Visit to the drives supplier, notes for the design office.

They sell matched motor and amplifier sets to machine-tool builders. They want a brushless AC servo motor for feed axes, with a holding brake and feedback, 3,000 a year. Builders swap motors in the field, so any motor must run on any amplifier without adjustment.

- Duty: 6.6 Nm continuous, 2,000 rpm, and 23 Nm for a second when starting. They rate it bolted to a painted aluminium plate, 305 x 305 x 12.7 mm, in air at 40 °C.
- Amplifier: 300 V link, block currents, 36 A for a second. It needs three commutation signals and a three-phase speed voltage of about 3 V per 1,000 rpm, and supplies 15 V for the feedback.
- Brake: holds 6.5 Nm with the power off, releases on 24 V. The amplifier does the stopping.
- Machine side: pilot 95 j6, 3 mm high; four M8 bolts on a 130 mm circle, put in from the motor's side; plain shaft end 19 k6 x 40 with an M6 centre thread. Belts pull 600 N at the middle of the shaft end, and 150 N presses it inward. Bearings should last 20,000 h at full speed.
- Cables exist already: an eight-pole MIL-C-5015 size 20 power plug, which must leave toward the machine, and a twelve-pole M23 plug.
- Room: 400 mm long with the shaft. The body passes a 130 mm square opening; on one side the connectors may stand 125 mm from the axis.
- Mass: 14 kg at most, since one fitter lifts it.
- Coolant splashes it and oil can stand at the shaft: IP65.
- Works cost: 380 euros with the brake.

We are a motor works. Final assembly is by hand at benches, and tooling has to pay for itself within two years.

The designer's answer:

**Torque from cheap magnets**

The continuous torque sets the size of the motor and the cost sets its magnets. Rare-earth magnets would shorten it, but the note allows 400 mm of length and only 380 euros. I take ferrite and spend length instead.

The stator is 103 mm outside, 66 mm in the bore and 123 mm long, of 246 stamped sheets with 18 slots. The rotor has six poles, with magnets 7 mm thick. From magnet to stator bore is 1.1 mm, which takes in the 0.4 mm glass bandage and 0.7 mm of air. The field there is about 0.44 x 7 / (7 + 1.1) = 0.38 T.

Nine coils of 60 turns put 180 turns in each phase, and two phases conduct at a time. Ideally that gives 720 conductors x 0.38 T x 0.123 m x 0.033 m = 1.1 Nm/A. I count on 0.97 cold, and 0.79 with the magnets at 115 °C, both still to be tested. Warm, 6.6 Nm takes 8.4 A and 23 Nm takes about 29 A, inside the amplifier's 36 A. At 2,000 rpm a cold motor generates 0.97 x 209 = 203 V, which leaves 97 V of the link to drive current.

Straight slots and straight magnets would cog. A skewed stack cures that but makes the slots helical, and I want straight lengths of extruded PPSU as slot liners and wedges. So the magnets sit in three rings, each turned a third of a slot pitch from the next.

**Getting the heat out**

The copper loss is 8.4² x 2 x 1.23 ohms x 1.44 for the hot wire, or 250 W. It has to reach the machine through the housing and flange, so the housing is aluminium. In cast iron, the 1.8 kg housing would weigh 4.8 kg and put the motor over 14 kg.

A die-cast housing 228 mm long with 1 degree of draft would leave 4 mm a side to bore away at one end. An extrusion has no draft, needs only a profile die, and gets its grooves free. The section is 115 mm square in 6063. Its corners are hollowed by 20 mm, so that the M8 bolts go in from behind.

Shrinking the stack into this tube is the usual way. But between 20 and 118 °C the aluminium outgrows the steel by about 0.12 mm across the seat, and the shrink would have to exceed that. I bond the stack into a 103.1 mm seat with heat-conducting epoxy that cures at 150 °C. The housing then tightens on the bond as it cools, and in service it never gets hot enough to pull away. A mandrel centres the stator to both end registers during the cure.

**Shaft, bearings and rotor**

The belt pull acts 38 mm in front of the front bearing's middle, and the bearings are 226 mm apart. The front one carries 600 x 264 / 226 = 701 N, or 720 N with its share of the rotor. A 6005 rated at 11.2 kN lasts (11,200 / 720)³ million turns, about 31,000 h at 2,000 rpm. The 150 N of thrust is 0.21 of the radial load, too little to shorten that. A 20 mm bore would leave the customer's pulley a shoulder of only 0.5 mm beside the 19 mm shaft end; the 25 mm bore leaves 3 mm, of which 1.8 mm is flat after the chamfer.

The front bearing is fixed, by a keeper on its outer ring and a snap ring on the shaft. The 6203 at the rear slides against a wave washer, because housing and shaft grow by different amounts.

The shaft is C45, turned and ground, and its seal track can be hardened. The rotor core is shrunk on, which saves a keyway through the magnetic path. Aluminium end rings fence the magnets and carry the ends of the bandage.

**Holding with the power off**

Springs press and a coil releases, so a lost supply means a held axis. Six springs of 75 N on two friction faces at 32 mm radius hold 6 x 75 x 2 x 0.032 x 0.4 = 11.5 Nm. If friction falls to 0.25 they still hold 7.2 Nm.

At the rear, the brake would be easier to reach, but its field would lie beside the commutation sensors. I put it behind the front bearing, some 220 mm away from them. Its two leads run back along a channel broached in the housing, which a notch in the stack deepens. The armature's 0.25 mm gap is set by three faced spacers, so nobody adjusts it at the bench.

**Speed and angle signals**

A tachometer with brushes would wear and shed dust in a closed chamber. I use a six-pole magnet ring turning in a small wound stator, which gives three-phase voltage directly. A second magnet ring is to work three Hall switches on a round board; their places are set, but the switches aren't in the model yet.

Both rings are keyed in line with the rotor's poles. The tachometer stator can turn 2.7 degrees each way before its pin stops it. It is timed against the Hall signals on the test bench and then clamped through holes in the board. That is how every motor comes to suit every amplifier.

**Castings, seals and connectors**

The front flange, rear housing, cover and power block have bosses, pockets and seats that would take long milling. At 3,000 a year I die cast them in A380 and machine only fits, joint faces and holes. Spigots of 106 h7 in 106 H7 registers centre both bearings.

Each register holds an O-ring of 1.5 mm cord in a 1.15 mm gap, squeezed by 23 %. A lip seal faces the machine's oil. The power block is an elbow that turns the receptacle toward the machine. FKM gaskets lie under the block and both receptacles, and bare pads round the block's screws stop the squeeze and carry the earth.

**Order at the bench**

1. The stator is wound and impregnated, then bonded into the warm housing. The brake leads are drawn through while both ends are open.
2. The brake is laid on the flange with its springs slack. The rotor enters it there, with the disc free and in sight, and only then do the screws draw the brake shut.
3. The rear housing goes on. Rotor, brake and flange then slide in from the front as one, and the brake is plugged in on the way.
4. The power leads lie in a loop in the block, so their contacts are clicked into the receptacle while it is held in front.
5. Tachometer, board and sensor magnet go in from behind, and the cover closes the chamber.

For service, four screws open the feedback chamber. The brake can be reached only by drawing the rotor.

**Against the note**

- 6.6 Nm continuous: at standstill on the rated plate I expect the winding at 132 °C, within class F; to be tested. At 2,000 rpm I expect only 6.2 Nm on that plate, so this is missed there. The full torque at speed needs a machine that draws off more heat. To give it on the note's plate, stack and rotor must grow before release into the 39 mm of length still free, with the voltage at speed and the mass worked out again.
- 2,000 rpm: met without load, with 203 V generated of 300 V. With 6.6 Nm I expect to need 260 V; to be tested.
- 23 Nm peak: about 29 A of 36 A; to be tested.
- Brake: met, 7.2 Nm at the low friction against 6.5 Nm. It has about 0.5 degrees of backlash. Release on 24 V when hot is to be tested.
- Bearings: met, 31,000 h by rating against 20,000 h. Grease life at this heat is to be tested.
- Flange, shaft end, M8 access and both connectors: met as drawn, with pilot 95 j6 x 3, holes for M8 on 130 mm in front of the hollowed corners, end 19 k6 x 40 with M6, the eight-pole size 20 receptacle facing the machine and the twelve-pole M23.
- Length 361 mm of 400, body 115.5 mm of 130 with the rating plate, power block 111 mm of 125 from the axis: met.
- Mass: met. I estimate 11.8 kg, and adding up the groups gives nearer 12.5 kg, of 14 kg allowed.
- Speed voltage, commutation signals from the 15 V supply, and IP65: to be tested, the signals once the Hall switches are on the board.
- Exchange without adjustment: provided for by the timing on the bench; to be tested across amplifiers.
- Works cost and tooling payback: not costed; both must be worked out before release, against 380 euros and two years. Ferrite magnets, the extruded housing and castings that need little machining serve them.

Two weak spots remain. The housing may reach 118 °C, too hot to touch: it carries a yellow hot-surface warning sign beside the rating plate, and its instructions, still to be written, must tell the machine builder to guard it wherever hands can reach. The feedback chamber may reach 110 °C, while the board's plugs are rated for 125 °C. Its heat must be measured at full load before release, and the Hall switches chosen to stand it. The model still has the 123 mm stack with its rotor to match.

design.py (build123d, millimetres) builds the pieces and their assembly, and ends with product, the parts list, where each made piece names the folder of its shop programs. Its other words: bodies: what moves as one, the first standing still; joins: how the copies of a body hold; joints: a tree, each at 0 in the pose drawn; after: joints that move first; stops: copies that meet at the end of a range; springs: their two ends; cables: drawn only; order: each copy with the way it comes from, and how far; show: about six seconds of the product at work; stands: false if it is held, hung or bolted down; mounted: what a wall, door or bench holds; part_of: the larger machine; yearly: how many are made in a year; spec: the ratings, loads, sizes and flows of such a product; drives: what moves each axis; tools: tool points with their payload; tolerances: datums, sizes and fits that matter, by piece. Part 1 of 3:

FILE: design.py
"""Brushless AC servo motor, frame 071 C: 6.6 Nm, 2000 rpm, with holding brake, tachometer and commutation sensors."""
from functools import cache
from math import acos, cos, radians, sin, sqrt, tan

from build123d import *

# Names that end in _X are stations along the shaft: 0 is the flange face, and the shaft end points to +x.
# Round pieces are drawn about their own z, with y up; angles count from the far side (0) over the top (90).

# ---- Frame
FRAME = 115
AXIS_Z = FRAME / 2
STOCK = 0.5  # on the machined faces of the castings
DRAFT = 1
LEAD_IN = 0.5
TAP_DRILL = {2.5: 2.05, 3: 2.5, 4: 3.3, 5: 4.2, 6: 5}
CLEARANCE = {2.5: 2.9, 3: 3.4, 4: 4.5, 5: 5.5}
PITCH = {2.5: 0.45, 3: 0.5, 4: 0.7, 5: 0.8, 6: 1}
GASKET_T, GASKET_SET = 1, 0.8  # free and squeezed
GLUE_LINE = 0.05
# ISO 286: lower and upper deviation of each fit from its basic size, in microns
FITS = {"19 k6": (2, 15), "25 k5": (2, 11), "17 k6": (1, 12), "30 s6": (35, 48), "95 j6": (-9, 13), "106 h7": (-35, 0), "47 H7": (0, 25), "40 G6": (9, 25)}

# Registers of flange, rear housing and cover, each with an O-ring
REGISTER_D, REGISTER_DEEP = 106, 6
SPIGOT_D, SPIGOT_L, SPIGOT_BORE = 105.98, 5.5, 98.5  # h7 in H7: the spigots of the end shields centre the rotor
COVER_SPIGOT_D = 105.9
O_RING_D, O_RING_CORD = 103, 1.5
O_GROOVE_D, O_GROOVE_W, O_GROOVE_AT = 103.7, 2.15, 1.2

# ---- Front flange: IEC 60072 form FF130, pilot 95 j6, for M8 bolts
FLANGE_T, FLANGE_R = 10, 17
PILOT_D, PILOT_H = 95, 3
BOLT_CIRCLE, BOLT_HOLE = 130, 9
RECESS_D, RECESS_X = 85.5, -6
HUB_D, HUB_X = 48, -3
RIBS, RIB_W, RIB_X = 8, 3, -4
TIE_Y, TIE_Z = 51.2, 33  # the M5 screws of both end shields
TIE_SINK = 10.2
TIES = [(y * TIE_Y, z * TIE_Z) for y, z in ((1, 1), (-1, 1), (-1, -1), (1, -1))]
KEEPER_CIRCLE, KEEPER_ANGLES = 59, (55, 170, 260, 325)
SEAL_D, SEAL_W = 40, 7
LIP_D, LIP_RELIEF_D, LIP_RELIEF = 37, 42, 0.6  # between seal and bearing
FRONT_BEARING = (25, 47, 12)  # 6005
FRONT_BEARING_X, BALL_D = -12, 6.5
BOSS_X = FRONT_BEARING_X - FRONT_BEARING[2]
KEEPER_NIP = 0.2  # the outer ring stands so far out of its boss, and the narrowest ring of ISO 492 still 0.08
BOSS_D, SCREW_BOSS_D = 55, 8.5
KEEPER_D, KEEPER_BORE, KEEPER_T = 70, 42, 2.5
CORING_BORE, CORING_X = 90.5, -4.5  # the rim is cored out from inside
CORNER_POCKETS = ([(9, 55.6, 0.8), (9, 53.6, 0.8), (19, 51), (28, 46.8), (37, 40), (43.8, 32.6, 1.1), (46.6, 35.4, 1.1), (38, 44), (38, 55.6, 1.5)],
                  [(55.6, 9, 0.8), (55.6, 28, 1.2), (46.8, 28, 1.2), (51, 19), (53.6, 9, 0.8)])  # and from behind, beside the holes

# ---- Ribbed housing
HOUSING_L = 228
JOINT_X = -FLANGE_T - HOUSING_L
HOLLOW_AT, HOLLOW_R = 37.3, 9
BAND_W, GROOVE_W, GROOVE_PITCH = 39, 3.7, 5.8
GROOVE_DEEP = (3.5, 3.5, 2)
SHOULDER_D, SHOULDER_W, ENTRY_D = 101.8, 3, 103.6  # the stack comes in from behind and stops on the shoulder; the bore is eased before and behind it
CHANNEL_W, CHANNEL_TO, CHANNEL_ANGLE = 5, 52.6, 90  # for the brake leads; broached, like the keyway, so that it stays inside the O-rings' seats
TIE_THREAD = 18
OPENING_X, OPENING_L, OPENING_W = -215.5, 24, 15  # under the power block
EARTH_Y = -11.3
STRIP_T, STRIP_DEEP, STRIP_END = 0.8, 6.3, -209  # lines the opening
BLOCK_THREAD = 5.8

# ---- Stator: 18 slots, 6 poles, 9 coils of 60 turns of 1.12 wire; 1.23 ohms and 9.7 mH a phase
# 0.97 Nm/A cold and 0.79 with the magnets at 115 C: warm, 6.6 Nm takes 8.4 A, and 23 Nm less than the peak of 36 A. 6.6 Nm at 2000 rpm takes 260 of the link's 300 V.
# With 6.6 Nm at standstill on a painted aluminium plate of 305 x 305 x 12.7 in air of 40 C, with the brake released: the housing reaches 118 C and the class F winding 132 C. At 2000 rpm that plate allows only 6.2 Nm.
STATOR_D, STATOR_BORE, STATOR_X = 103, 66, -85.5
STATOR_SEAT_D = STATOR_D + 2 * GLUE_LINE  # bonded with heat-conducting epoxy that cures at 150 C: the housing shrinks onto the bond as it cools, and never pulls on it
# It cures on a mandrel that centres the stator's bore to both registers, within 0.01.
STATOR_KEY, STATOR_KEY_ANGLE, NOTCH_DEEP = (3, 20), 270, 2  # DIN 6885 A, without play: it clocks the winding to the sensors
NOTCH_ANGLE = 50  # on the lamination, behind a tooth; a second notch opposite deepens the channel of the brake leads
LAMINATION_T, LAMINATIONS, PACK = 0.5, 246, 16
STACK_L = LAMINATION_T * LAMINATIONS
STACK_MID_X, STACK_END_X = STATOR_X - STACK_L / 2, STATOR_X - STACK_L
SLOTS, POLES = 18, 6
SLOT_ANGLE = 360 / SLOTS
TOOTH_W, SLOT_MOUTH, SLOT_FROM, SLOT_TO, SLOT_R = 3.6, 2.5, 34.2, 47.2, 2.5
LINER_T, LINER_PLAY, LINER_OVER, WEDGE_LAP = 0.5, 0.05, 2.5, 3  # liners and wedges are lengths of extruded PPSU, good for 180 C
# The enamelled wire of a coil is 68 mm2: it has 109 in the slot, about 105 round its ends and 88 where they are tightest.
COIL_RING = (33.6, 49)  # inner and outer radius of the end winding
COIL_HEIGHTS = (2.8, 8, 9, 23)  # above the stack: the straight side, the bent leg, the underside of the bundle and its crown
COIL_END = COIL_HEIGHTS[-1]
SEPARATOR, SEPARATOR_T = (40, (3.5, -10.5)), 0.25  # radius and centre of the arc between two coil ends
SEPARATOR_FROM, SEPARATOR_ARC, SEPARATOR_OVER = -15, 58, 1
BAND_T, BAND_L = 0.4, 8
SWITCH_SIZE, SWITCH_R, SWITCH_SLANT = (6, 12, 3.6), 41.6, 15
PHASE_ANGLES = {"U": 170, "V": 90, "W": 130}  # first coil of each phase; its other two follow at 120 degrees, so the order is U, V, W as the angle rises

# ---- Rotor
ROTOR_D, BANDAGE_T = 64.6, 0.4
OVERHANG = 6  # core and magnets stand out of the stack at both ends, and add their flux to its teeth
CORE_L, CORE_X, CORE_END_X = STACK_L + 2 * OVERHANG, STATOR_X + OVERHANG, STACK_END_X - OVERHANG
MAGNET_T, MAGNET_ARC, MAGNET_RINGS = 7, 57, 3
MAGNET_PITCH, MAGNET_PLAY = CORE_L / MAGNET_RINGS, 0.2  # the magnets are ground to length within 0.1, and go in between the end rings; glue fills the play
MAGNET_L = MAGNET_PITCH - MAGNET_PLAY
CORE_D, CORE_BORE = ROTOR_D - 2 * BANDAGE_T - 2 * MAGNET_T, 30
CORE_MOUTH_D, CORE_MOUTH_L = 31, 2 * OVERHANG  # the bore is eased where it meets the shaft first, and the rest is bored in one pass
END_RING_T, END_RING_BORE = 5, 29.97  # tighter than the core, as aluminium outgrows the shaft when the rotor is hot

# ---- Shaft: end 19 k6 x 40 to IEC 60072, centre hole DIN 332 D M6
END_D, END_L, END_CHAMFER = 19.01, 40, 1.2
CENTRE_SINK, CENTRE_PILOT, CENTRE_PILOT_L, CENTRE_THREAD = 9.6, 6.4, 5, 16
JOURNAL_D = 25.01
HUB_SEAT_D, HUB_SEAT_X = 28.02, -40
COLLAR_D, COLLAR_X = 34, CORE_X + END_RING_T
CORE_SEAT_D, CORE_SEAT_X = 30.04, CORE_END_X - END_RING_T - 1  # s6 in H7: the core slides on at 280 C, the end rings at 200 C, and they shrink tight
CORE_LAND, WAIST_D, WAIST_RAMP = 2 * CORE_MOUTH_L, 29.5, 1.5  # the core bears on a land at each end, whichever way round, and they hold 100 Nm at least
NECK_D = 22
REAR_BEARING = (17, 40, 12)  # 6203
REAR_JOURNAL_D, TAIL_X = 17.01, -257
TAIL_D, TAIL_THREAD_X = 13.97, -291
NUT_D, NUT_PITCH, NUT_H, SHAFT_END_X = 12, 1, 10.8, -305
TAIL_CENTRE = 4
RELIEF_W, RELIEF_DEEP = 2, 0.25  # grinding reliefs
FRONT_CLIP, REAR_CLIP = (23.9, 1.2, 30), (16.2, 1, 21)  # DIN 471: groove, thickness, outside
BRAKE_KEY, BRAKE_KEY_X, BRAKE_KEY_SUNK = (6, 12), -33.5, 3.5  # DIN 6885 A
TAIL_KEY, TAIL_KEY_X, TAIL_KEY_SUNK = (4, 25), -278, 2.5  # DIN 6885 A
KEY_ANGLE = 90  # rotor, tachometer ring and commutation ring each have the middle of a north pole over the keyways

# ---- Holding brake: 6 springs of 75 N on 2 faces at 32 mm radius hold 11.5 Nm with the lining's friction of 0.4, and 7.2 Nm if it falls to 0.25
# Its coil, at 150 C and 21.6 V, pulls 1.7 times the springs. Hub, disc and armature leave 0.5 degrees of backlash.
BRAKE_D, BRAKE_CIRCLE, BRAKE_X = 92, 82, -29.5
BRAKE_SCREWS, POST_THREAD = 3, 10
BRAKE_STOCK = 0.1  # plate, disc and armature are ground on both faces
PLATE_T, PLATE_BORE = 2.8, 44
DISC_D, DISC_T, LINING_BORE, LINING_T = 73, 1.8, 55, 1.45
LINED_T = DISC_T + 2 * (GLUE_LINE + LINING_T)  # the linings are ground to this, within 0.02, after they are bonded on
ARMATURE_T, ARMATURE_BORE, AIR_GAP = 4.8, 41, 0.25
DISC_X = BRAKE_X - PLATE_T
ARMATURE_X = DISC_X - LINED_T
POLE_X = ARMATURE_X - ARMATURE_T - AIR_GAP
GUIDE_D, SPACER_PLAY = 7, 0.1
SPACER_D = GUIDE_D - SPACER_PLAY
BRAKE_MAGNET_L, BRAKE_MAGNET_BORE = 17, 40
COIL_GROOVE, WRAP_T, POTTING = (53, 72, 12.5), 0.3, 0.1
HEAD_BORE, HEAD_DEEP = 7.5, 5.2
SPRING_D, SPRING_WIRE, SPRING_COILS, SPRING_FREE = 7, 1.2, 7.5, 20.3
SPRING_POCKET, SPRING_DEEP = 7.5, 14
SPRING_ANGLES = [120 * k + a for k in range(BRAKE_SCREWS) for a in (40, 80)]
LEAD_HOLE, LEAD_HOLE_AT, LEAD_ANGLE, SLEEVE_BORE = 5, 8, 100, 3.5
BRAKE_SOCKET_ANGLE, BRAKE_WAYS = 113, 2
DISC_SQUARE, DISC_CORNER, DISC_PLAY = 34, 6, 0.06
BRAKE_HUB_D, BRAKE_HUB_BORE, BRAKE_HUB_L = 39, 28, 15.8  # keyed, and shut in between its shoulder and the bearing
BRAKE_HUB_FLATS, HUB_LEAD_IN = DISC_SQUARE - DISC_PLAY, 1.2  # the lead-in is more than the 1.05 that the disc can lie aside between the spacers

# ---- Rear housing; its own z = 0 is the joint face
CUP_L, CUP_D, CUP_END_D = 79.5, 112.2, 110.6
PLATE_RIM_T, EAR_T = 3.5, 6
CUP_BORE, CUP_END_BORE, WALL_T = 101.8, 104.8, 4
REAR_BOSS_D, REAR_BOSS_H, REAR_BOSS_L, REAR_HOLE = 48, 2, 17, 20
WAVE_WASHER = (33, 39.1, 2)  # bore, outside, fitted height
COVER_CIRCLE, COVER_BOSS_D, COVER_ANGLE, COVER_THREAD = 97, 7.5, 75, 9
FEEDBACK_ANGLE, FEEDBACK_X = 117, -262
SEAT_AT, SEAT_FROM, SEAT_TO = 52, -7, -38
PAD_AT, PAD_TO = 47, -41
RIDGE_ANGLE, RIDGE_AT, RIDGE_SLOPE = 158, 60, 30  # a cast ridge of two faces backs the plate's ear beside its screw
RIDGE_L, RIDGE_NOSE_R = 32, 13  # straight from the plate, then its nose curves down into the cup

# ---- Rear cover
COVER_T = 3.5
COVER_X = JOINT_X - CUP_L
COVER_SPIGOT_L, COVER_SINK = 4.5, 9

# ---- Tachometer and commutation sensors
TACHO_D, TACHO_BORE, TACHO_X, TACHO_LAMINATIONS = 64, 40, -264, 16
TACHO_L = LAMINATION_T * TACHO_LAMINATIONS
TACHO_SEAT_D, TACHO_SHOULDER_D, TACHO_RING_D = 64.1, 60.5, 70
TACHO_TOOTH, TACHO_MOUTH, TACHO_SLOT_FROM, TACHO_SLOT_TO, TACHO_SLOT_R = 2.6, 1.6, 21.2, 26, 1.5
TACHO_COAT_T, TACHO_COAT_D = 0.25, 57
TACHO_RING, TACHO_HEIGHTS, TACHO_PARTING = (20.6, 27.4), (1, 3, 3.5, 7), (23, (1.7, -6))  # as for the main winding
TACHO_PHASE_ANGLES = {"W": 10, "V": 330, "U": 290}  # each lies a whole pole pair from the same phase of the main winding
TACHO_PIN, TACHO_PIN_X, TACHO_NOTCH = (3, 5), -267, (6, 1.5)  # the pin clocks the stack, and its notch leaves 2.7 degrees each way for timing
SENSOR_CIRCLE, SENSOR_BOSS_D, SENSOR_THREAD = 74, 7, 7
TACHO_PROUD = 2  # the stack stands out of its seat; each clamp stands on a heel as high, so it presses whatever the sheets' tolerance
SENSOR_X = TACHO_X - TACHO_L + TACHO_PROUD
CLAMP_ANGLES = [FEEDBACK_ANGLE - 30 + 120 * k for k in range(3)]
PILLAR_ANGLES = [FEEDBACK_ANGLE + 30 + 120 * k for k in range(3)]
CLAMP_W, CLAMP_T, CLAMP_REACH, CLAMP_HEEL = 8, 3, 7.5, (2.2, 4.2)
TACHO_MAGNET = (32, 39, 10)
TACHO_HUB_BORE, TACHO_SLEEVE_D, TACHO_COLLAR_D = 14, 22, 36
TACHO_MAGNET_X = TACHO_X + 1
POLE_RING, POLE_RING_X, POLE_DISC_T = (26, 40, 3), -286, 3
PILLAR_L = 12
BOARD_X, BOARD_D, BOARD_BORE, BOARD_T = SENSOR_X - PILLAR_L, 84, 25, 1.6
BOARD_HOLES = [FEEDBACK_ANGLE - a for a in PILLAR_ANGLES]
ACCESS_D, ACCESS_HOLES = 6.5, [FEEDBACK_ANGLE - a for a in CLAMP_ANGLES]  # over the clamp screws
NOTCH_AT, NOTCH_W = 35, 22
SOCKET_AT, SOCKET_PITCH, SOCKET_W, SOCKET_H, PLUG_H = 28.5, 2, 4.5, 6, 8
SIGNAL_WAYS, TACHO_WAYS = 10, 4
# Each Hall switch turns on 30 electrical degrees after its phase's voltage passes zero: 40 degrees past a coil of that phase, or whole pole pairs from there.
HALL_R, HALL_AFTER, HALL_FIRST = 16.5, 40, -30
HALL_PLACES = {phase: (angle + HALL_AFTER - HALL_FIRST) % 120 + HALL_FIRST for phase, angle in PHASE_ANGLES.items()}
HALL_ANGLES = {phase: FEEDBACK_ANGLE - angle for phase, angle in HALL_PLACES.items()}  # on the board, which faces backward

# ---- Power block; its own origin is the middle of its foot
BLOCK_X, BLOCK_Z = -212, FRAME + GASKET_SET
FOOT, FOOT_T = 40, 4.4
FOOT_HOLES = [(x * 14, y * 16.3) for x, y in ((1, 1), (-1, 1), (-1, -1), (1, -1))]
LEDGE = FOOT_T + 0.25  # top of the foot at the parting; the draft brings it to size under the screws
BLOCK_W, BLOCK_BACK, BLOCK_FRONT, FACE_T = 38, -17, 24, 6.5
BLOCK_TOP_W, REBATE = 31, 2.6
FLUTE_X, FLUTE_Y = -11, 10.5
POCKET_X, POCKET_TOP = 10, 29
POWER_Z = 33
ROOM_L, ROOM_W, ARM_L, ARM_W, ROOM_H = 28, 15.5, 15, 31, 45
BLOCK_BORE, BLOCK_BORE_DEEP, BLOCK_THROAT = 27, 4.5, 19
WING_REACH, WING_SIDE, WING_FLOOR = 15, 9, -1  # the throat is widened upward and sideways
FACE_THREAD = 7.8
# Foot and face have a bare pad round each screw, as high as the squeezed gasket: they stop the screws, and earth the block and the receptacle's shell.
FOOT_PADS, FACE_PADS, PAD_PLAY = (10.5, 13), (12, 12), 0.3  # where the pads begin

# Power receptacle: MIL-C-5015 shell 20, thread 1 1/4-18 UNEF, 8 contacts
POWER_FLANGE, SHELL_FLANGE, POWER_FLANGE_T, POWER_HOLES = 39, 38.1, 3.2, 29.4  # the block's face, and the receptacle's flange
POWER_D, POWER_BORE, POWER_L, POWER_PITCH = 31.75, 29, 20, 1.41
POWER_BARREL, POWER_BARREL_L = 26, 5
POWER_PINS = [(7.7 * sin(radians(12 + k * 360 / 7)), 7.7 * cos(radians(12 + k * 360 / 7))) for k in range(7)] + [(0, 0)]
POWER_PIN_TIP, POWER_PIN_TAIL, EARTH_LEAD = 17, -11, 3
POWER_X = BLOCK_X + BLOCK_FRONT + GASKET_SET

# Feedback receptacle: M23 x 1, 12 contacts
SIGNAL_FLANGE, SIGNAL_FLANGE_T, SIGNAL_HOLES = 26, 2.5, 19.8
SIGNAL_D, SIGNAL_BORE, SIGNAL_TOP, SIGNAL_THREAD_L = 23, 19.6, 22.2, 10
SIGNAL_BARREL, SIGNAL_BARREL_L, SIGNAL_HOLE = 18, 6, 19
SIGNAL_PINS = [(6.3 * cos(radians(10 + 40 * k)), 6.3 * sin(radians(10 + 40 * k))) for k in range(9)] + [(2.4 * cos(radians(30 + 120 * k)), 2.4 * sin(radians(30 + 120 * k))) for k in range(3)]
SIGNAL_PIN_TIP, SIGNAL_PIN_TAIL = 18.5, -8.8
SIGNAL_KEY_ANGLE = 270

RATING_PLATE, RATING_X = (70, 32, 0.5), -120  # on the far side
WARNING_SIGN, WARNING_X = (32, 27.7, 0.5), -176  # a triangle beside the rating plate, as the housing gets too hot to touch

BELOW = (Align.CENTER, Align.CENTER, Align.MAX)
ABOVE = (Align.CENTER, Align.CENTER, Align.MIN)


def polar(r, angle):
    return (r * cos(radians(angle)), r * sin(radians(angle)))


def square_of(side):
    return [(x * side / 2, y * side / 2) for x, y in ((1, 1), (-1, 1), (-1, -1), (1, -1))]


def turned_by(points, angle):
    c, s = cos(radians(angle)), sin(radians(angle))
    return [(p[0] * c - p[1] * s, p[0] * s + p[1] * c, *p[2:]) for p in points]


def mirrored(points):
    """A closed outline from its half above the x axis."""
    return [*points, *[(p[0], -p[1], *p[2:]) for p in reversed(points)]]


def outline(points, plane=Plane.XY):
    """A sketch through corners (u, v) or (u, v, radius)."""
    with BuildSketch() as sketch:
        Polygon(*[p[:2] for p in points], align=None)
        for radius in {p[2] for p in points if len(p) > 2}:
            spots = [Vector(*p[:2]) for p in points if p[2:] == (radius,)]
            fillet([v for v in sketch.vertices() if any((Vector(v) - s).length < 1e-4 for s in spots)], radius)
    face = sketch.sketch.face()
    return plane * (face if face.normal_at().Z > 0 else -face)


def half_section(points):
    """The sketch of a turned shape through corners (radius, z)."""
    return outline(points, Plane.XZ)


def bush(bore, outside, z0, z1, edge=0):
    """Half section of a ring whose edges are broken by edge."""
    r0, r1 = bore / 2, outside / 2
    if not edge:
        return half_section([(r0, z0), (r1, z0), (r1, z1), (r0, z1)])
    return half_section([(r0 + edge, z0), (r1 - edge, z0), (r1, z0 + edge), (r1, z1 - edge), (r1 - edge, z1), (r0 + edge, z1), (r0, z1 - edge), (r0, z0 + edge)])


def blind_hole(size, thread, drilled):
    """Half section of a tapped blind hole that runs from z = 0 to -z."""
    core = TAP_DRILL[size] / 2
    return half_section([(0, 0), (size / 2, 0), (size / 2, -thread), (core, -thread), (core, -drilled), (0, -drilled - core / tan(radians(70)))])


def drill_depth(size, thread):
    return thread + 2 * PITCH[size]


@cache
def tapped(size, thread):
    with BuildPart() as hole:
        revolve(blind_hole(size, thread, drill_depth(size, thread)), Axis.Z)
    return hole.part


def spigot_outline(face, way, length, d=SPIGOT_D):
    """Corners of a spigot with its O-ring groove, from its root at z = face to its tip."""
    r, g = d / 2, O_GROOVE_D / 2
    return [(x, face + way * z) for x, z in ((r, 0), (r, O_GROOVE_AT), (g, O_GROOVE_AT), (g, O_GROOVE_AT + O_GROOVE_W), (r, O_GROOVE_AT + O_GROOVE_W), (r, length - LEAD_IN), (r - LEAD_IN, length))]


def frame_outline(grooves):
    """The square of the frame with its hollowed corners."""
    h = FRAME / 2
    edge = []
    for k, deep in enumerate(GROOVE_DEEP if grooves else ()):
        t = BAND_W / 2 + k * GROOVE_PITCH
        edge += [(h, t, 0.4), (h - deep, t, 1), (h - deep, t + GROOVE_W, 1), (h, t + GROOVE_W, 0.4)]
    edge.append((h, HOLLOW_AT, 0.8))
    quarter = [*edge, (HOLLOW_AT, HOLLOW_AT, HOLLOW_R), *[(p[1], p[0], p[2]) for p in reversed(edge)]]
    return [p for k in range(4) for p in turned_by(quarter, 90 * k)]


# ================================================================ Housing and end shields
HOUSING_TOP = Plane(origin=(0, FRAME / 2, BLOCK_X + FLANGE_T), x_dir=(0, 0, 1), z_dir=(0, 1, 0))


def housing_section(bore):
    with BuildSketch() as section:
        add(outline(frame_outline(True)))
        Circle(bore / 2, mode=Mode.SUBTRACT)
        with Locations(*TIES):
            Circle(TAP_DRILL[5] / 2, mode=Mode.SUBTRACT)
    return section.sketch


SHOULDER_Z, SEAT_END_Z = STATOR_X + FLANGE_T, STACK_END_X + FLANGE_T - 0.5
HOUSING_WAYS = [(CHANNEL_W, CHANNEL_ANGLE), (STATOR_KEY[0], STATOR_KEY_ANGLE)]


def housing_mouth(face, way):
    """Corners of the bore at one end: the register, and the step down to the eased bore."""
    reg, entry = REGISTER_D / 2, ENTRY_D / 2
    return [(r, face + way * deep) for r, deep in ((reg + LEAD_IN, 0), (reg, 1), (reg, REGISTER_DEEP), (entry + LEAD_IN, REGISTER_DEEP), (entry, REGISTER_DEEP + 1))]


HOUSING_FRONT = [*housing_mouth(0, -1), (ENTRY_D / 2, SHOULDER_Z + SHOULDER_W + 2), (SHOULDER_D / 2, SHOULDER_Z + SHOULDER_W), (SHOULDER_D / 2, SHOULDER_Z)]
HOUSING_REAR = [*housing_mouth(-HOUSING_L, 1), (ENTRY_D / 2, SEAT_END_Z - 2), (STATOR_SEAT_D / 2, SEAT_END_Z), (STATOR_SEAT_D / 2, SHOULDER_Z)]


def make_housing():
    """Extruded tube; z = 0 is its front end."""
    with BuildPart() as housing:
        extrude(housing_section(SHOULDER_D - 1), amount=-HOUSING_L)
        revolve(half_section([(0, 0), *HOUSING_FRONT, *reversed(HOUSING_REAR), (0, -HOUSING_L)]), Axis.Z, mode=Mode.SUBTRACT)
        for width, angle in HOUSING_WAYS:
            with Locations(Rot(0, 0, angle)):
                Box(CHANNEL_TO, width, HOUSING_L, align=(Align.MIN, Align.CENTER, Align.MAX), mode=Mode.SUBTRACT)
        with Locations(*[(*p, z) for p in TIES for z in (0, TIE_THREAD - HOUSING_L)]):
            Cylinder(2.5, TIE_THREAD, align=BELOW, mode=Mode.SUBTRACT)
        with BuildSketch(HOUSING_TOP):
            with Locations((OPENING_X - BLOCK_X, 0)):
                RectangleRounded(OPENING_L, OPENING_W, 3.5)
            with Locations((0, EARTH_Y)):
                Circle(2)
        extrude(amount=-12, mode=Mode.SUBTRACT)
        with Locations(HOUSING_TOP), Locations(*FOOT_HOLES):
            add(tapped(3, BLOCK_THREAD), mode=Mode.SUBTRACT)
    return housing.part


KEEPER_HOLES = [polar(KEEPER_CIRCLE / 2, a) for a in KEEPER_ANGLES]
BRAKE_HOLES = [polar(BRAKE_CIRCLE / 2, 360 / BRAKE_SCREWS * k) for k in range(BRAKE_SCREWS)]
BOLT_HOLES = [polar(BOLT_CIRCLE / 2, 45 + 90 * k) for k in range(4)]
FLANGE_PARTING = -FLANGE_T - STOCK
FLANGE_BORE = FRONT_BEARING[1] + 0.01  # H7
SEAL_SEAT_X, BOSS_FACE = HUB_X - SEAL_W, BOSS_X + KEEPER_NIP


@cache
def flange_casting():
    back, spigot_end, boss_end = FLANGE_PARTING, -FLANGE_T - SPIGOT_L - STOCK, BOSS_X - STOCK
    with BuildPart() as casting:
        with BuildSketch(Plane.XY.offset(back)):
            RectangleRounded(FRAME, FRAME, FLANGE_R)
        extrude(amount=STOCK - back, taper=DRAFT)
        revolve(half_section([(0, 0), (PILOT_D / 2 + 0.7, 0), (PILOT_D / 2 + STOCK, PILOT_H + STOCK), (0, PILOT_H + STOCK)]), Axis.Z)
        revolve(half_section([(SPIGOT_BORE / 2 - 2, back + 1), (SPIGOT_BORE / 2 - 2, spigot_end), (SPIGOT_D / 2 + STOCK, spigot_end), (SPIGOT_D / 2 + 0.75, back + 1)]), Axis.Z)
        revolve(half_section([(CORING_BORE / 2 - 0.6, spigot_end), (CORING_BORE / 2, CORING_X, 1), (SPIGOT_BORE / 2 - 0.6, CORING_X, 1), (SPIGOT_BORE / 2, spigot_end)]), Axis.Z, mode=Mode.SUBTRACT)
        with BuildSketch(Plane.XY.offset(back)):
            for pocket in CORNER_POCKETS:
                add(outline(pocket))
            mirror(about=Plane.XZ)
            mirror(about=Plane.YZ)
        extrude(amount=CORING_X - back, taper=2, mode=Mode.SUBTRACT)
        revolve(half_section([(0, back + 1), (0, boss_end), (BOSS_D / 2, boss_end), (BOSS_D / 2 + 0.6, back, 1.5), (BOSS_D / 2 + 3, back), (BOSS_D / 2 + 3, back + 1)]), Axis.Z)
        # bosses for the keeper, posts for the brake and the webs that tie them
        for holes, end in ((KEEPER_HOLES, boss_end), (BRAKE_HOLES, BRAKE_X - STOCK)):
            with Locations(*[(*p, end) for p in holes]):
                Cone(SCREW_BOSS_D / 2, SCREW_BOSS_D / 2 + (CORING_X + 0.2 - end) * tan(radians(1.5)), CORING_X + 0.2 - end, align=ABOVE)
        with BuildSketch(Plane.XY.offset(CORING_X + 0.2)):
            with PolarLocations((BOSS_D + SPIGOT_BORE) / 4, 2 * BRAKE_SCREWS):
                Rectangle((SPIGOT_BORE - BOSS_D) / 2 + 3, RIB_W + 1)
        extrude(amount=-10, taper=3)
        # the recess with its hub, and the cored bores
        revolve(half_section([(0, PILOT_H + 1), (RECESS_D / 2 + 0.1, PILOT_H + 1), (RECESS_D / 2 - 0.9, RECESS_X, 3), (HUB_D / 2 + 0.4, RECESS_X, 1), (HUB_D / 2, HUB_X, 0.6),
                              (SEAL_D / 2 - STOCK, HUB_X), (SEAL_D / 2 - 0.85, SEAL_SEAT_X + STOCK), (LIP_D / 2 - STOCK, SEAL_SEAT_X + STOCK), (LIP_D / 2 - 0.6, back),
                              (LIP_D / 2 - STOCK, FRONT_BEARING_X - STOCK), (FLANGE_BORE / 2 - 1, FRONT_BEARING_X - STOCK), (FLANGE_BORE / 2 - 0.4, boss_end), (0, boss_end)]), Axis.Z, mode=Mode.SUBTRACT)
        rib = outline([(-RIB_W / 2 - 0.3, RECESS_X - 0.5), (RIB_W / 2 + 0.3, RECESS_X - 0.5), (RIB_W / 2 - 0.1, RIB_X, 0.9), (-RIB_W / 2 + 0.1, RIB_X, 0.9)], Plane.YZ.offset(HUB_D / 2 - 1))
        for k in range(RIBS):
            extrude(rib.rotate(Axis.Z, k * 360 / RIBS), amount=(RECESS_D - HUB_D) / 2 + 1.5)
        for holes, size in ((BOLT_HOLES, BOLT_HOLE), (TIES, CLEARANCE[5])):
            with Locations(*[(*p, back) for p in holes]):
                Cone(size / 2 - 0.8, size / 2 - 0.25, STOCK - back, align=ABOVE, mode=Mode.SUBTRACT)
    return casting.part


def make_front_flange():
    """Die-cast end shield; z = 0 is the mounting face."""
    with BuildPart() as flange:
        add(flange_casting())
        revolve(half_section([(RECESS_D / 2 - 1, PILOT_H), (PILOT_D / 2 - LEAD_IN, PILOT_H), (PILOT_D / 2, PILOT_H - LEAD_IN), (PILOT_D / 2, 0), (FRAME, 0), (FRAME, 5), (RECESS_D / 2 - 1, 5)]), Axis.Z, mode=Mode.SUBTRACT)
        tip = -FLANGE_T - SPIGOT_L
        revolve(half_section([(FRAME, -FLANGE_T), *spigot_outline(-FLANGE_T, -1, SPIGOT_L), (SPIGOT_BORE / 2 - 1, tip), (SPIGOT_BORE / 2 - 1, BRAKE_X), (KEEPER_D / 2, BRAKE_X), (KEEPER_D / 2, BOSS_FACE),
                              (FLANGE_BORE / 2 + LEAD_IN, BOSS_FACE), (FLANGE_BORE / 2, BOSS_FACE + LEAD_IN), (FLANGE_BORE / 2, FRONT_BEARING_X), (LIP_RELIEF_D / 2, FRONT_BEARING_X),
                              (LIP_RELIEF_D / 2, FRONT_BEARING_X + LIP_RELIEF), (LIP_D / 2, FRONT_BEARING_X + LIP_RELIEF), (LIP_D / 2, SEAL_SEAT_X), (SEAL_D / 2, SEAL_SEAT_X),
                              (SEAL_D / 2, HUB_X - 0.8), (SEAL_D / 2 + 0.3, HUB_X), (0, HUB_X), (0, BRAKE_X - 2), (FRAME, BRAKE_X - 2)]), Axis.Z, mode=Mode.SUBTRACT)
        with Locations(*BOLT_HOLES):
            Hole(BOLT_HOLE / 2)
        with Locations(*TIES):
            CounterSinkHole(CLEARANCE[5] / 2, TIE_SINK / 2, counter_sink_angle=90)
        # the keeper's holes are drilled through into the recess, and tapped from inside
        with Locations(*KEEPER_HOLES):
            Hole(TAP_DRILL[4] / 2)
        with Locations(*[(*p, BOSS_X) for p in KEEPER_HOLES]):
            Cylinder(2, POST_THREAD, align=ABOVE, mode=Mode.SUBTRACT)
        with Locations(*[Location((*p, BRAKE_X), (180, 0, 0)) for p in BRAKE_HOLES]):
            add(tapped(4, POST_THREAD), mode=Mode.SUBTRACT)
    return flange.part


COVER_HOLES = [polar(COVER_CIRCLE / 2, COVER_ANGLE + 90 * k) for k in range(4)]
SENSOR_HOLES = [polar(SENSOR_CIRCLE / 2, a) for a in CLAMP_ANGLES + PILLAR_ANGLES]
REAR_BORE = REAR_BEARING[1] + 0.02  # the outer ring slides in it
REAR_FLOOR = -REAR_BEARING[2] - WAVE_WASHER[2]
TACHO_SHOULDER, SENSOR_FACE, COVER_SEAT = TACHO_X - JOINT_X, SENSOR_X - JOINT_X, COVER_SPIGOT_L - CUP_L
SEAT = Plane(origin=(*polar(SEAT_AT, FEEDBACK_ANGLE), FEEDBACK_X - JOINT_X), x_dir=(0, 0, 1), z_dir=(*polar(1, FEEDBACK_ANGLE), 0))


@cache
def rear_casting():
    end, ring_end, tip = -CUP_L - STOCK, SENSOR_FACE - STOCK, SPIGOT_L + STOCK
    with BuildPart() as casting:
        revolve(half_section([(REAR_HOLE / 2 - STOCK, -REAR_BOSS_L), (REAR_BOSS_D / 2, -REAR_BOSS_L, 1.5), (REAR_BOSS_D / 2 + 0.6, -WALL_T, 1.5),
                              (TACHO_SHOULDER_D / 2 - 0.3, -WALL_T, 1.5), (TACHO_SHOULDER_D / 2 + 0.5, TACHO_SHOULDER - STOCK), (TACHO_D / 2 - 0.7, TACHO_SHOULDER - STOCK), (TACHO_D / 2 - 0.3, ring_end),
                              (TACHO_RING_D / 2, ring_end), (TACHO_RING_D / 2 + 0.9, -WALL_T, 1.5), (CUP_BORE / 2, -WALL_T, 1.5), (CUP_END_BORE / 2, end), (CUP_END_D / 2, end), (CUP_D / 2, STOCK),
                              (SPIGOT_D / 2 + 0.75, STOCK), (SPIGOT_D / 2 + STOCK, tip), (SPIGOT_BORE / 2, tip), (SPIGOT_BORE / 2 - 0.4, 0, 1), (REAR_BOSS_D / 2 + 0.2, 0, 1), (REAR_BOSS_D / 2, REAR_BOSS_H + STOCK),
                              (REAR_BORE / 2 - 0.35, REAR_BOSS_H + STOCK), (REAR_BORE / 2 - 1.1, REAR_FLOOR + STOCK), (REAR_HOLE / 2 - 0.3, REAR_FLOOR + STOCK)]), Axis.Z)
        # the plate that meets the housing, thicker on the two sides that take the screws
        with BuildPart() as plate:
            extrude(outline(frame_outline(False), Plane.XY.offset(STOCK).reverse()), amount=EAR_T + STOCK, taper=DRAFT)
            with Locations(*[(0, way * (HOLLOW_AT + 2.3 + 15), -PLATE_RIM_T) for way in (1, -1)]):
                Box(FRAME, 30, EAR_T, align=BELOW, mode=Mode.SUBTRACT)
            Cylinder(CUP_D / 2 - 1.5, 4 * EAR_T, mode=Mode.SUBTRACT)
        with BuildPart() as ridge:
            deep = RIDGE_AT - CUP_D / 2 + 2
            half = deep / tan(radians(RIDGE_SLOPE))
            roof = outline([(RIDGE_AT - deep, -half), (RIDGE_AT, 0), (RIDGE_AT - deep, half)])
            root, nose = (Rot(0, 0, RIDGE_ANGLE) * Pos(-back * tan(radians(DRAFT)), 0, -back) for back in (PLATE_RIM_T, RIDGE_L))
            loft([root * roof, nose * roof], ruled=True)
            revolve(nose * roof, Axis((RIDGE_AT - RIDGE_NOSE_R, 0, 0), (0, 1, 0)).located(nose), 60)
            Cylinder(CUP_END_D / 2 - 1.5, 2 * CUP_L, mode=Mode.SUBTRACT)
        # bosses for cover, tachometer clamps and board, and the pad behind the receptacle
        with Locations(*[(*p, ring_end) for p in SENSOR_HOLES]):
            Cone(SENSOR_BOSS_D / 2, SENSOR_BOSS_D / 2 - (ring_end + 2) * tan(radians(1.2)), -ring_end - 2, align=ABOVE)
        boss = loft([outline(mirrored([(CUP_END_BORE / 2 + 1, COVER_BOSS_D / 2 + grow), ((COVER_CIRCLE - COVER_BOSS_D) / 2 - grow, COVER_BOSS_D / 2 + grow, COVER_BOSS_D / 2 - 0.5 + grow)]), Plane.XY.offset(z))
                     for z, grow in ((COVER_SEAT - STOCK, 0), (-2, 0.8))], ruled=True, mode=Mode.PRIVATE)
        with PolarLocations(0, 4, COVER_ANGLE):
            add(boss)
        with BuildPart() as pad:
            extrude(outline([(PAD_AT - 0.9, -2), (FRAME, -2), (FRAME, PAD_TO), (PAD_AT, PAD_TO)], Plane.XZ.rotated((0, 0, FEEDBACK_ANGLE))), amount=FRAME / 2, both=True)
            Cylinder(CUP_END_D / 2 - 1.5, 2 * CUP_L, mode=Mode.INTERSECT)
    return casting.part


def make_rear_housing():
    """Die-cast cup with the rear bearing seat and the feedback chamber."""
    with BuildPart() as rear:
        add(rear_casting())
        revolve(half_section([(FRAME, 0), *spigot_outline(0, 1, SPIGOT_L), (SPIGOT_BORE / 2 - 1, SPIGOT_L), (SPIGOT_BORE / 2 - 1, REAR_BOSS_H), (REAR_BORE / 2 + LEAD_IN, REAR_BOSS_H),
                              (REAR_BORE / 2, REAR_BOSS_H - 1), (REAR_BORE / 2, REAR_FLOOR), (REAR_HOLE / 2, REAR_FLOOR), (REAR_HOLE / 2, -REAR_BOSS_L - 1), (0, -REAR_BOSS_L - 1), (0, 10), (FRAME, 10)]), Axis.Z, mode=Mode.SUBTRACT)
        revolve(half_section([(0, TACHO_SHOULDER), (TACHO_SEAT_D / 2, TACHO_SHOULDER), (TACHO_SEAT_D / 2, SENSOR_FACE + LEAD_IN), (TACHO_SEAT_D / 2 + LEAD_IN, SENSOR_FACE), (SENSOR_CIRCLE / 2 + 4.5, SENSOR_FACE),
                              (SENSOR_CIRCLE / 2 + 4.5, COVER_SEAT), (REGISTER_D / 2, COVER_SEAT), (REGISTER_D / 2, 1 - CUP_L), (REGISTER_D / 2 + LEAD_IN, -CUP_L), (FRAME, -CUP_L), (FRAME, -CUP_L - 2), (0, -CUP_L - 2)]),
                Axis.Z, mode=Mode.SUBTRACT)
        with Locations(*TIES):
            Cylinder(CLEARANCE[5] / 2, EAR_T, align=BELOW, mode=Mode.SUBTRACT)
        for holes, z, size, thread in ((COVER_HOLES, COVER_SEAT, 4, COVER_THREAD), (SENSOR_HOLES, SENSOR_FACE, 3, SENSOR_THREAD)):
            with Locations(*[Location((*p, z), (180, 0, 0)) for p in holes]):
                add(tapped(size, thread), mode=Mode.SUBTRACT)
        # seat of the feedback receptacle
        with Locations(SEAT):
            with Locations(((SEAT_FROM + SEAT_TO) / 2 - SEAT.origin.Z, 0)):
                Box(SEAT_FROM - SEAT_TO, 60, 10, align=ABOVE, mode=Mode.SUBTRACT)
            Cylinder(SIGNAL_HOLE / 2, 7, align=BELOW, mode=Mode.SUBTRACT)
            with Locations(*square_of(SIGNAL_HOLES)):
                Cylinder(1.25, 7, align=BELOW, mode=Mode.SUBTRACT)
            with Locations((TACHO_PIN_X - FEEDBACK_X, 0, TACHO_D / 2 - SEAT_AT - 1)):  # drilled through the receptacle's hole
                Cylinder(TACHO_PIN[0] / 2, TACHO_PIN[1] + 1, align=ABOVE, mode=Mode.SUBTRACT)
    return rear.part


@cache
def cover_casting():
    tip = COVER_SPIGOT_L + STOCK
    with BuildPart() as casting:
        revolve(half_section([(0, -COVER_T), (FRAME / 2 - 0.15, -COVER_T, 1), (FRAME / 2, STOCK), (COVER_SPIGOT_D / 2 + 0.75, STOCK), (COVER_SPIGOT_D / 2 + STOCK, tip), (SPIGOT_BORE / 2, tip),
                              (SPIGOT_BORE / 2 - 0.4, -LEAD_IN, 1), (0, -LEAD_IN)]), Axis.Z)
        with Locations(*[(*p, -1) for p in COVER_HOLES]):
            Cone(COVER_BOSS_D / 2 + 0.5, COVER_BOSS_D / 2 + 0.2, tip + 1, align=ABOVE)
    return casting.part


def make_rear_cover():
    """Die-cast lid; z = 0 is the face that meets the cup."""
    with BuildPart() as cover:
        add(cover_casting())
        revolve(half_section([(FRAME, 0), *spigot_outline(0, 1, COVER_SPIGOT_L, COVER_SPIGOT_D), (0, COVER_SPIGOT_L), (0, 10), (FRAME, 10)]), Axis.Z, mode=Mode.SUBTRACT)
        with Locations(*[Location((*p, -COVER_T), (180, 0, 0)) for p in COVER_HOLES]):
            CounterSinkHole(CLEARANCE[4] / 2, COVER_SINK / 2, counter_sink_angle=90)
    return cover.part


BLOCK_TOP, BLOCK_CHIN, FACE_BACK = POWER_Z + POWER_FLANGE / 2, POWER_Z - POWER_FLANGE / 2, BLOCK_FRONT - FACE_T
BLOCK_STOCK = GASKET_SET + 0.7
BLOCK_FACE = Plane(origin=(BLOCK_FRONT, 0, POWER_Z), x_dir=(0, 1, 0), z_dir=(1, 0, 0))


def room_outline(grow=0):
    """Plan of the room inside the power block: a passage with an arm on each side."""
    l, w, a, b = ROOM_L / 2 + grow, ROOM_W / 2 + grow, ARM_L / 2 + grow, ARM_W / 2 + grow
    return mirrored([(l, w, 2), (a, w, 1.5), (a, b, 2), (-a, b, 2), (-a, w, 1.5), (-l, w, 2)])


@cache
def block_cores():
    """The two side cores: the room, from below, and the bore, from the front."""
    with BuildPart() as room:
        loft([outline(room_outline(-z * tan(radians(DRAFT))), Plane.XY.offset(z)) for z in (-2, ROOM_H)], ruled=True)
    with BuildPart() as bore:
        with Locations(BLOCK_FACE.offset(2)):
            Cone(BLOCK_BORE / 2 - 0.15, BLOCK_BORE / 2 + 0.1, BLOCK_BORE_DEEP + 2, align=BELOW)
            Cone(BLOCK_THROAT / 2, BLOCK_THROAT / 2 + 0.6, BLOCK_FRONT - 3, align=BELOW)
        sections = []
        for z, grow in ((2, 0.6), (4 - BLOCK_FRONT, 0)):
            far, near = WING_REACH + grow, WING_SIDE + grow
            half = [(far, WING_FLOOR - grow, 2), (far, near, 2), (near, near, 1.5), (near, far, 2)]
            sections.append(outline([*half, *[(-p[0], *p[1:]) for p in reversed(half)]], BLOCK_FACE.offset(z)))
        loft(sections, ruled=True)
    return room.part, bore.part


def block_side(less):
    """The block seen from the side; it shrinks by less on the way out from the parting."""
    f, top, front, ledge = FOOT / 2 - less, BLOCK_TOP + 0.2 - less, BLOCK_FRONT + BLOCK_STOCK - less, LEDGE - less
    return [(-f, less - BLOCK_STOCK), (f, less - BLOCK_STOCK), (f, ledge), (FACE_BACK - less, ledge), (FACE_BACK - less, BLOCK_CHIN + less), (front, BLOCK_CHIN + less), (front, top),
            (BLOCK_BACK + less, top, 1.5), (BLOCK_BACK + less, ledge), (-f, ledge)]


def block_step(less):
    return [(-FOOT, LEDGE - less), (FOOT, LEDGE - less), (FOOT, 2 * FOOT_T), (-FOOT, 2 * FOOT_T)]


def block_flute(less):
    return [(-FOOT, LEDGE - less), (FLUTE_X + 2 * less - 0.4, LEDGE - less), (FLUTE_X + 2 * less - 0.4, 2 * BLOCK_TOP), (-FOOT, 2 * BLOCK_TOP)]


def block_pocket(less):
    back, front, roof = POCKET_X + 0.6 - 2 * less, FACE_BACK - 0.2 + 2 * less, POCKET_TOP - 0.6 + 2 * less
    return [(back, LEDGE - less), (FOOT, LEDGE - less), (FOOT, BLOCK_CHIN - 1), (front, BLOCK_CHIN - 1), (front, roof), (back, roof)]


@cache
def block_body():
    f, w, top = FOOT / 2, BLOCK_W / 2, BLOCK_TOP + 0.2
    with BuildPart() as body:
        with BuildSketch(Plane.XY.offset(-2)):
            RectangleRounded(FOOT, FOOT, 3.5)
        extrude(amount=FOOT_T + 3)
        half = [(w, 1), (w, top - REBATE - 0.6, 1), (BLOCK_TOP_W / 2 + 0.3, top - REBATE - 0.3, 1.2), (BLOCK_TOP_W / 2, top + 1)]
        extrude(outline([*half, *[(-p[0], *p[1:]) for p in reversed(half)]], Plane.YZ.offset(BLOCK_BACK - 1)), amount=FACE_BACK - BLOCK_BACK + 1)
        with BuildSketch(Plane.YZ.offset(FACE_BACK)):
            with Locations((0, POWER_Z + 0.1)):
                RectangleRounded(POWER_FLANGE, POWER_FLANGE + 0.4, 3.5)
        extrude(amount=FACE_T + 2)
        loft([outline(block_side(abs(y) * tan(radians(DRAFT))), Plane.XZ.offset(y)) for y in (-f, 0, f)], ruled=True, mode=Mode.INTERSECT)
        # the step round the foot, flutes over the rear screws, and pockets over the front ones
        for way in (1, -1):
            for shape, start in ((block_step, w), (block_flute, FLUTE_Y), (block_pocket, FLUTE_Y)):
                loft([outline(shape(y * tan(radians(DRAFT))), Plane.XZ.offset(way * y)) for y in (start, f + 1)], ruled=True, mode=Mode.SUBTRACT)
    return body.part

def between_pads(side, pads, play=0):
    """A square less its four corners; with play, its own corners are rounded."""
    h, x, y, r = side / 2, pads[0] - play, pads[1] - play, (0.5,) if play else ()
    quarter = [(h, y, *r), (x, y, *r), (x, h, *r)]
    return mirrored([*quarter, *[(-p[0], *p[1:]) for p in reversed(quarter)]])


def make_power_block():
    """Die-cast elbow that carries the power receptacle."""
    with BuildPart() as block:
        add(block_body())
        add(list(block_cores()), mode=Mode.SUBTRACT)
        split(bisect_by=Plane.XY.offset(-GASKET_SET))
        split(bisect_by=BLOCK_FACE.offset(GASKET_SET), keep=Keep.BOTTOM)
        for face, pads in ((Plane.XY.offset(-GASKET_SET), FOOT_PADS), (BLOCK_FACE, FACE_PADS)):
            extrude(outline(between_pads(FOOT + 2, pads), face), amount=GASKET_SET, mode=Mode.SUBTRACT)
        with Locations(*[(*p, LEDGE) for p in FOOT_HOLES]):
            Cylinder(CLEARANCE[3] / 2, LEDGE + GASKET_SET, align=BELOW, mode=Mode.SUBTRACT)
        with Locations(BLOCK_FACE.offset(GASKET_SET)), Locations(*square_of(POWER_HOLES)):
            add(tapped(3, FACE_THREAD), mode=Mode.SUBTRACT)
    return block.part


BLOCK_GASKET, POWER_GASKET = between_pads(FOOT, FOOT_PADS, PAD_PLAY), between_pads(SHELL_FLANGE, FACE_PADS, PAD_PLAY)


def make_block_gasket():
    with BuildPart() as gasket:
        with BuildSketch():
            add(outline(BLOCK_GASKET))
            add(outline(room_outline(0.3)), mode=Mode.SUBTRACT)
        extrude(amount=GASKET_T)
    return gasket.part


def flange_sketch(side, bore, holes, size):
    with BuildSketch() as sketch:
        RectangleRounded(side, side, 3.2 if size > 2.5 else 2.5)
        Circle(bore / 2, mode=Mode.SUBTRACT)
        with Locations(*square_of(holes)):
            Circle(CLEARANCE[size] / 2, mode=Mode.SUBTRACT)
    return sketch.sketch


SIGNAL_GASKET = (SIGNAL_FLANGE, SIGNAL_HOLE, SIGNAL_HOLES, 2.5)


def make_power_gasket():
    with BuildPart() as gasket:
        extrude(outline(POWER_GASKET), amount=GASKET_T)
        Hole(BLOCK_BORE / 2)
    return gasket.part


def make_feedback_gasket():
    with BuildPart() as gasket:
        extrude(flange_sketch(*SIGNAL_GASKET), amount=GASKET_T)
    return gasket.part


def make_rating_plate():
    with BuildPart() as plate:
        with BuildSketch():
            RectangleRounded(*RATING_PLATE[:2], 2)
        extrude(amount=RATING_PLATE[2])
    return plate.part


def make_warning_sign():
    """Its y points up; the print is not drawn."""
    w, h, t = WARNING_SIGN
    with BuildPart() as sign:
        extrude(outline([(-w / 2, -h / 2, 2), (w / 2, -h / 2, 2), (0, h / 2, 2)]), amount=t)
    return sign.part


# ================================================================ Stator
def flank(x, tooth, inset=0):
    """Half the width of a slot between parallel teeth, at x from the axis."""
    half = radians(SLOT_ANGLE / 2)
    return x * tan(half) - (tooth / 2 + inset) / cos(half)


def slot_outline(bore, mouth, start, end, tooth, radius):
    return mirrored([(end, flank(end, tooth), radius), (start, flank(start, tooth)), (start, mouth / 2), (bore / 2 - 1, mouth / 2)])


def rim_notch(outside, width, deep, angle):
    return turned_by(mirrored([(outside / 2 + 1, width / 2), (outside / 2 - deep, width / 2)]), angle)


STATOR_SLOT = slot_outline(STATOR_BORE, SLOT_MOUTH, SLOT_FROM, SLOT_TO, TOOTH_W, SLOT_R)
TACHO_SLOT = slot_outline(TACHO_BORE, TACHO_MOUTH, TACHO_SLOT_FROM, TACHO_SLOT_TO, TACHO_TOOTH, TACHO_SLOT_R)
STATOR_NOTCHES = [rim_notch(STATOR_D, STATOR_KEY[0], NOTCH_DEEP, NOTCH_ANGLE + a) for a in (0, 180)]
TACHO_NOTCHES = [rim_notch(TACHO_D, *TACHO_NOTCH, FEEDBACK_ANGLE)]
LINER_FROM, LINER_INSET, LINER_L = SLOT_FROM + LINER_PLAY, LINER_PLAY + LINER_T, STACK_L + 2 * LINER_OVER


def lamination_sketch(outside, bore, slot, notches=()):
    with BuildSketch() as sketch:
        Circle(outside / 2)
        Circle(bore / 2, mode=Mode.SUBTRACT)
        with PolarLocations(0, SLOTS):
            add(outline(slot), mode=Mode.SUBTRACT)
        for notch in notches:
            add(outline(notch), mode=Mode.SUBTRACT)
    return sketch.sketch


def make_stator_lamination():
    with BuildPart() as lamination:
        extrude(lamination_sketch(STATOR_D, STATOR_BORE, STATOR_SLOT, STATOR_NOTCHES), amount=LAMINATION_T)
    return lamination.part


def make_tacho_lamination():
    with BuildPart() as lamination:
        extrude(lamination_sketch(TACHO_D, TACHO_BORE, TACHO_SLOT, TACHO_NOTCHES), amount=LAMINATION_T)
    return lamination.part


def slot_corner(x, inset):
    return (x, flank(x, TOOTH_W, inset))


def lined_slot(inset, *mouth):
    return mirrored([(*slot_corner(SLOT_TO - inset, inset), SLOT_R - inset), *mouth])


WEDGE_TO, WEDGE_INSET, WEDGE_R = LINER_FROM + WEDGE_LAP, LINER_INSET + LINER_T, 0.3
WEDGE_INSIDE = [slot_corner(WEDGE_TO, LINER_INSET), slot_corner(WEDGE_TO, WEDGE_INSET), (*slot_corner(LINER_FROM + LINER_T, WEDGE_INSET), WEDGE_R)]


def liner_section():
    with BuildSketch() as section:
        add(outline(lined_slot(LINER_PLAY, slot_corner(LINER_FROM, LINER_PLAY))))
        add(outline(lined_slot(LINER_INSET, slot_corner(SLOT_FROM, LINER_INSET))), mode=Mode.SUBTRACT)
    return section.sketch.face()


def wedge_section():
    return outline(mirrored([(*slot_corner(LINER_FROM, LINER_INSET), WEDGE_R + LINER_T), *WEDGE_INSIDE]))


def make_slot_liner():
    """It lines the slot down to the tooth tips; centred on the stack."""
    with BuildPart() as liner:
        extrude(liner_section(), amount=LINER_L / 2, both=True)
    return liner.part


def make_slot_wedge():
    """A cap inside the liner, which it laps on both sides."""
    with BuildPart() as wedge:
        extrude(wedge_section(), amount=LINER_L / 2, both=True)
    return wedge.part


def parting_radius(parting, angle, grow):
    """How far from the axis the arc between two coil ends lies, at an angle from the middle between them."""
    radius, (x, y) = parting
    along = x * cos(radians(angle)) + y * sin(radians(angle))
    return along + sqrt((radius + grow) ** 2 - x * x - y * y + along * along)


def four_sided(inner, outer, z):
    """A section between two arcs, each given by three points."""
    with BuildSketch(Plane.XY.offset(z)) as section:
        with BuildLine():
            ThreePointArc(*outer)
            Line(outer[2], inner[2])
            ThreePointArc(*inner[::-1])
            Line(inner[0], outer[0])
        make_face()
    return section.sketch


def coil(side, length, radii, heights, parting):
    """A coil over three slots, its crown at angle 0. Each end leaves its slot outward, winds inward between its two neighbours, and returns."""
    span, gap, inset, (inner, outer) = 1.5 * SLOT_ANGLE, SEPARATOR_T / 2, 0.05, radii
    straight, leg, underside, crown = (length / 2 + h for h in heights)
    far, near, spread = 2 * SLOT_ANGLE, SLOT_ANGLE + 1.5, SLOT_ANGLE - 5  # where the foot of a leg ends: away from the crown, beside its neighbour, and toward the crown
    (x1, y1), (x0, y0) = side[0][:2], side[len(side) // 2 - 1][:2]
    feet = {-span: ([polar(parting_radius(parting, SLOT_ANGLE - a, gap + inset), -a) for a in (far, span, near)], [polar(outer - inset, -a) for a in (far, span, spread)]),
            span: ([polar(inner + inset, a) for a in (spread, span, far)], [polar(parting_radius(parting, a - SLOT_ANGLE, -gap - inset), a) for a in (near, span, far)])}
    bend, edge = 0.85 * (crown - underside), 0.2 * (crown - underside)
    with BuildPart() as end:
        revolve(half_section([(inner, leg), (outer, leg), (outer, crown, edge), (inner, crown, edge)]), Axis.Z)
        with BuildSketch():
            with Locations(*turned_by([parting[1]], SLOT_ANGLE)):
                Circle(parting[0] - gap)
            with Locations(*turned_by([parting[1]], -SLOT_ANGLE)):
                Circle(parting[0] + gap, mode=Mode.SUBTRACT)
            add(outline([(0, 0), polar(2 * outer, -far - 0.2), polar(2 * outer, far + 0.2)]), mode=Mode.INTERSECT)
        extrude(amount=crown + 1, mode=Mode.INTERSECT)
        # the bundle bends over from each leg, and arches clear of the legs between
        left, right = feet[-span][1][0][1] - 0.5, feet[span][1][2][1] + 0.5
        extrude(outline([(left, 0), (right, 0), (right, crown + 0.1, bend), (left, crown + 0.1, bend)], Plane.YZ), amount=2 * outer, mode=Mode.INTERSECT)
        middle = (inner + outer) / 2
        extrude(outline([polar(inner - 2, -spread), polar(middle - 1, -near + 1), polar(outer + 0.5, 1 - spread), polar(outer + 4, spread), polar(middle + 1, near - 1), polar(inner - 0.5, spread - 1)]),
                amount=underside, mode=Mode.SUBTRACT)
        for angle, foot in feet.items():
            slot = [turned_by([(x, -y), (x + 0.1, 0), (x, y)], angle) for x, y in ((x0 - inset, y0 + inset), (x1 + inset, y1 + inset))]
            loft([four_sided(*slot, straight), four_sided(*foot, leg)], ruled=True)
    with BuildPart() as wound:
        for angle in feet:
            extrude(outline(turned_by(side, angle)), amount=straight, both=True)
        add(end.part)
        mirror(end.part, Plane.XY)
    return wound.part


def make_stator_coil():
    return coil(lined_slot(LINER_INSET, *WEDGE_INSIDE), STACK_L, COIL_RING, COIL_HEIGHTS, SEPARATOR)


SEPARATOR_H = COIL_END + SEPARATOR_OVER - COIL_HEIGHTS[1]


def make_phase_separator():
    """It lies between the ends of two coils; z is the axis of its own curve."""
    with BuildPart() as separator:
        revolve(bush(2 * SEPARATOR[0] - SEPARATOR_T, 2 * SEPARATOR[0] + SEPARATOR_T, 0, SEPARATOR_H), Axis.Z, SEPARATOR_ARC)
    return separator.part


COATED_SLOT = slot_outline(TACHO_BORE, TACHO_MOUTH - 2 * TACHO_COAT_T, TACHO_SLOT_FROM + TACHO_COAT_T, TACHO_SLOT_TO - TACHO_COAT_T, TACHO_TOOTH + 2 * TACHO_COAT_T, TACHO_SLOT_R - TACHO_COAT_T)


def make_tacho_coat():
    """Epoxy on the slots and both ends of the tachometer's stack; bore and rim stay bare."""
    with BuildPart() as coat:
        extrude(lamination_sketch(TACHO_COAT_D, TACHO_BORE, COATED_SLOT), amount=TACHO_L / 2 + TACHO_COAT_T, both=True)
        extrude(lamination_sketch(TACHO_D, TACHO_BORE, TACHO_SLOT), amount=TACHO_L / 2, both=True, mode=Mode.SUBTRACT)
    return coat.part


def make_tacho_coil():
    return coil(mirrored(COATED_SLOT[:2]), TACHO_L, TACHO_RING, TACHO_HEIGHTS, TACHO_PARTING)


def ring(bore, outside, length, edge=0):
    with BuildPart() as part:
        revolve(bush(bore, outside, 0, length, edge), Axis.Z)
    return part.part


def make_lacing_band():
    return ring(2 * COIL_RING[1], 2 * (COIL_RING[1] + BAND_T), BAND_L)


def make_thermal_switch():
    with BuildPart() as switch:
        Box(*SWITCH_SIZE, align=BELOW)
        fillet(switch.edges().filter_by(Axis.Y), 1)
    return switch.part


def open_ring(bore, outside, thickness, gap, lugs=0):
    """A snap ring with its gap toward +x."""
    with BuildPart() as part:
        with BuildSketch():
            Circle(outside / 2)
            if lugs:
                with Locations(*[(bore / 2 + lugs / 2 + 0.4, way * (gap + lugs) / 2) for way in (1, -1)]):
                    Circle(lugs / 2)
                    Circle(lugs / 5, mode=Mode.SUBTRACT)
            Circle(bore / 2, mode=Mode.SUBTRACT)
            Rectangle(outside, gap, align=(Align.MIN, Align.CENTER), mode=Mode.SUBTRACT)
        extrude(amount=thickness)
    return part.part


def make_edge_strip():
    """It lines the rear end and the sides of the opening under the power block."""
    with BuildPart() as strip:
        with BuildSketch():
            RectangleRounded(OPENING_L, OPENING_W, 3.5)
            RectangleRounded(OPENING_L - 2 * STRIP_T, OPENING_W - 2 * STRIP_T, 3.5 - STRIP_T, mode=Mode.SUBTRACT)
            with Locations((STRIP_END - OPENING_X, 0)):
                Rectangle(OPENING_L, 2 * OPENING_W, align=(Align.MIN, Align.CENTER), mode=Mode.SUBTRACT)
        extrude(amount=-STRIP_DEEP)
    return strip.part


# ================================================================ Rotor
FRONT_GROOVE = (FRONT_BEARING_X + FRONT_CLIP[1] + 0.1, FRONT_BEARING_X)
REAR_GROOVE = (JOINT_X - REAR_BEARING[2], JOINT_X - REAR_BEARING[2] - REAR_CLIP[1] - 0.1)
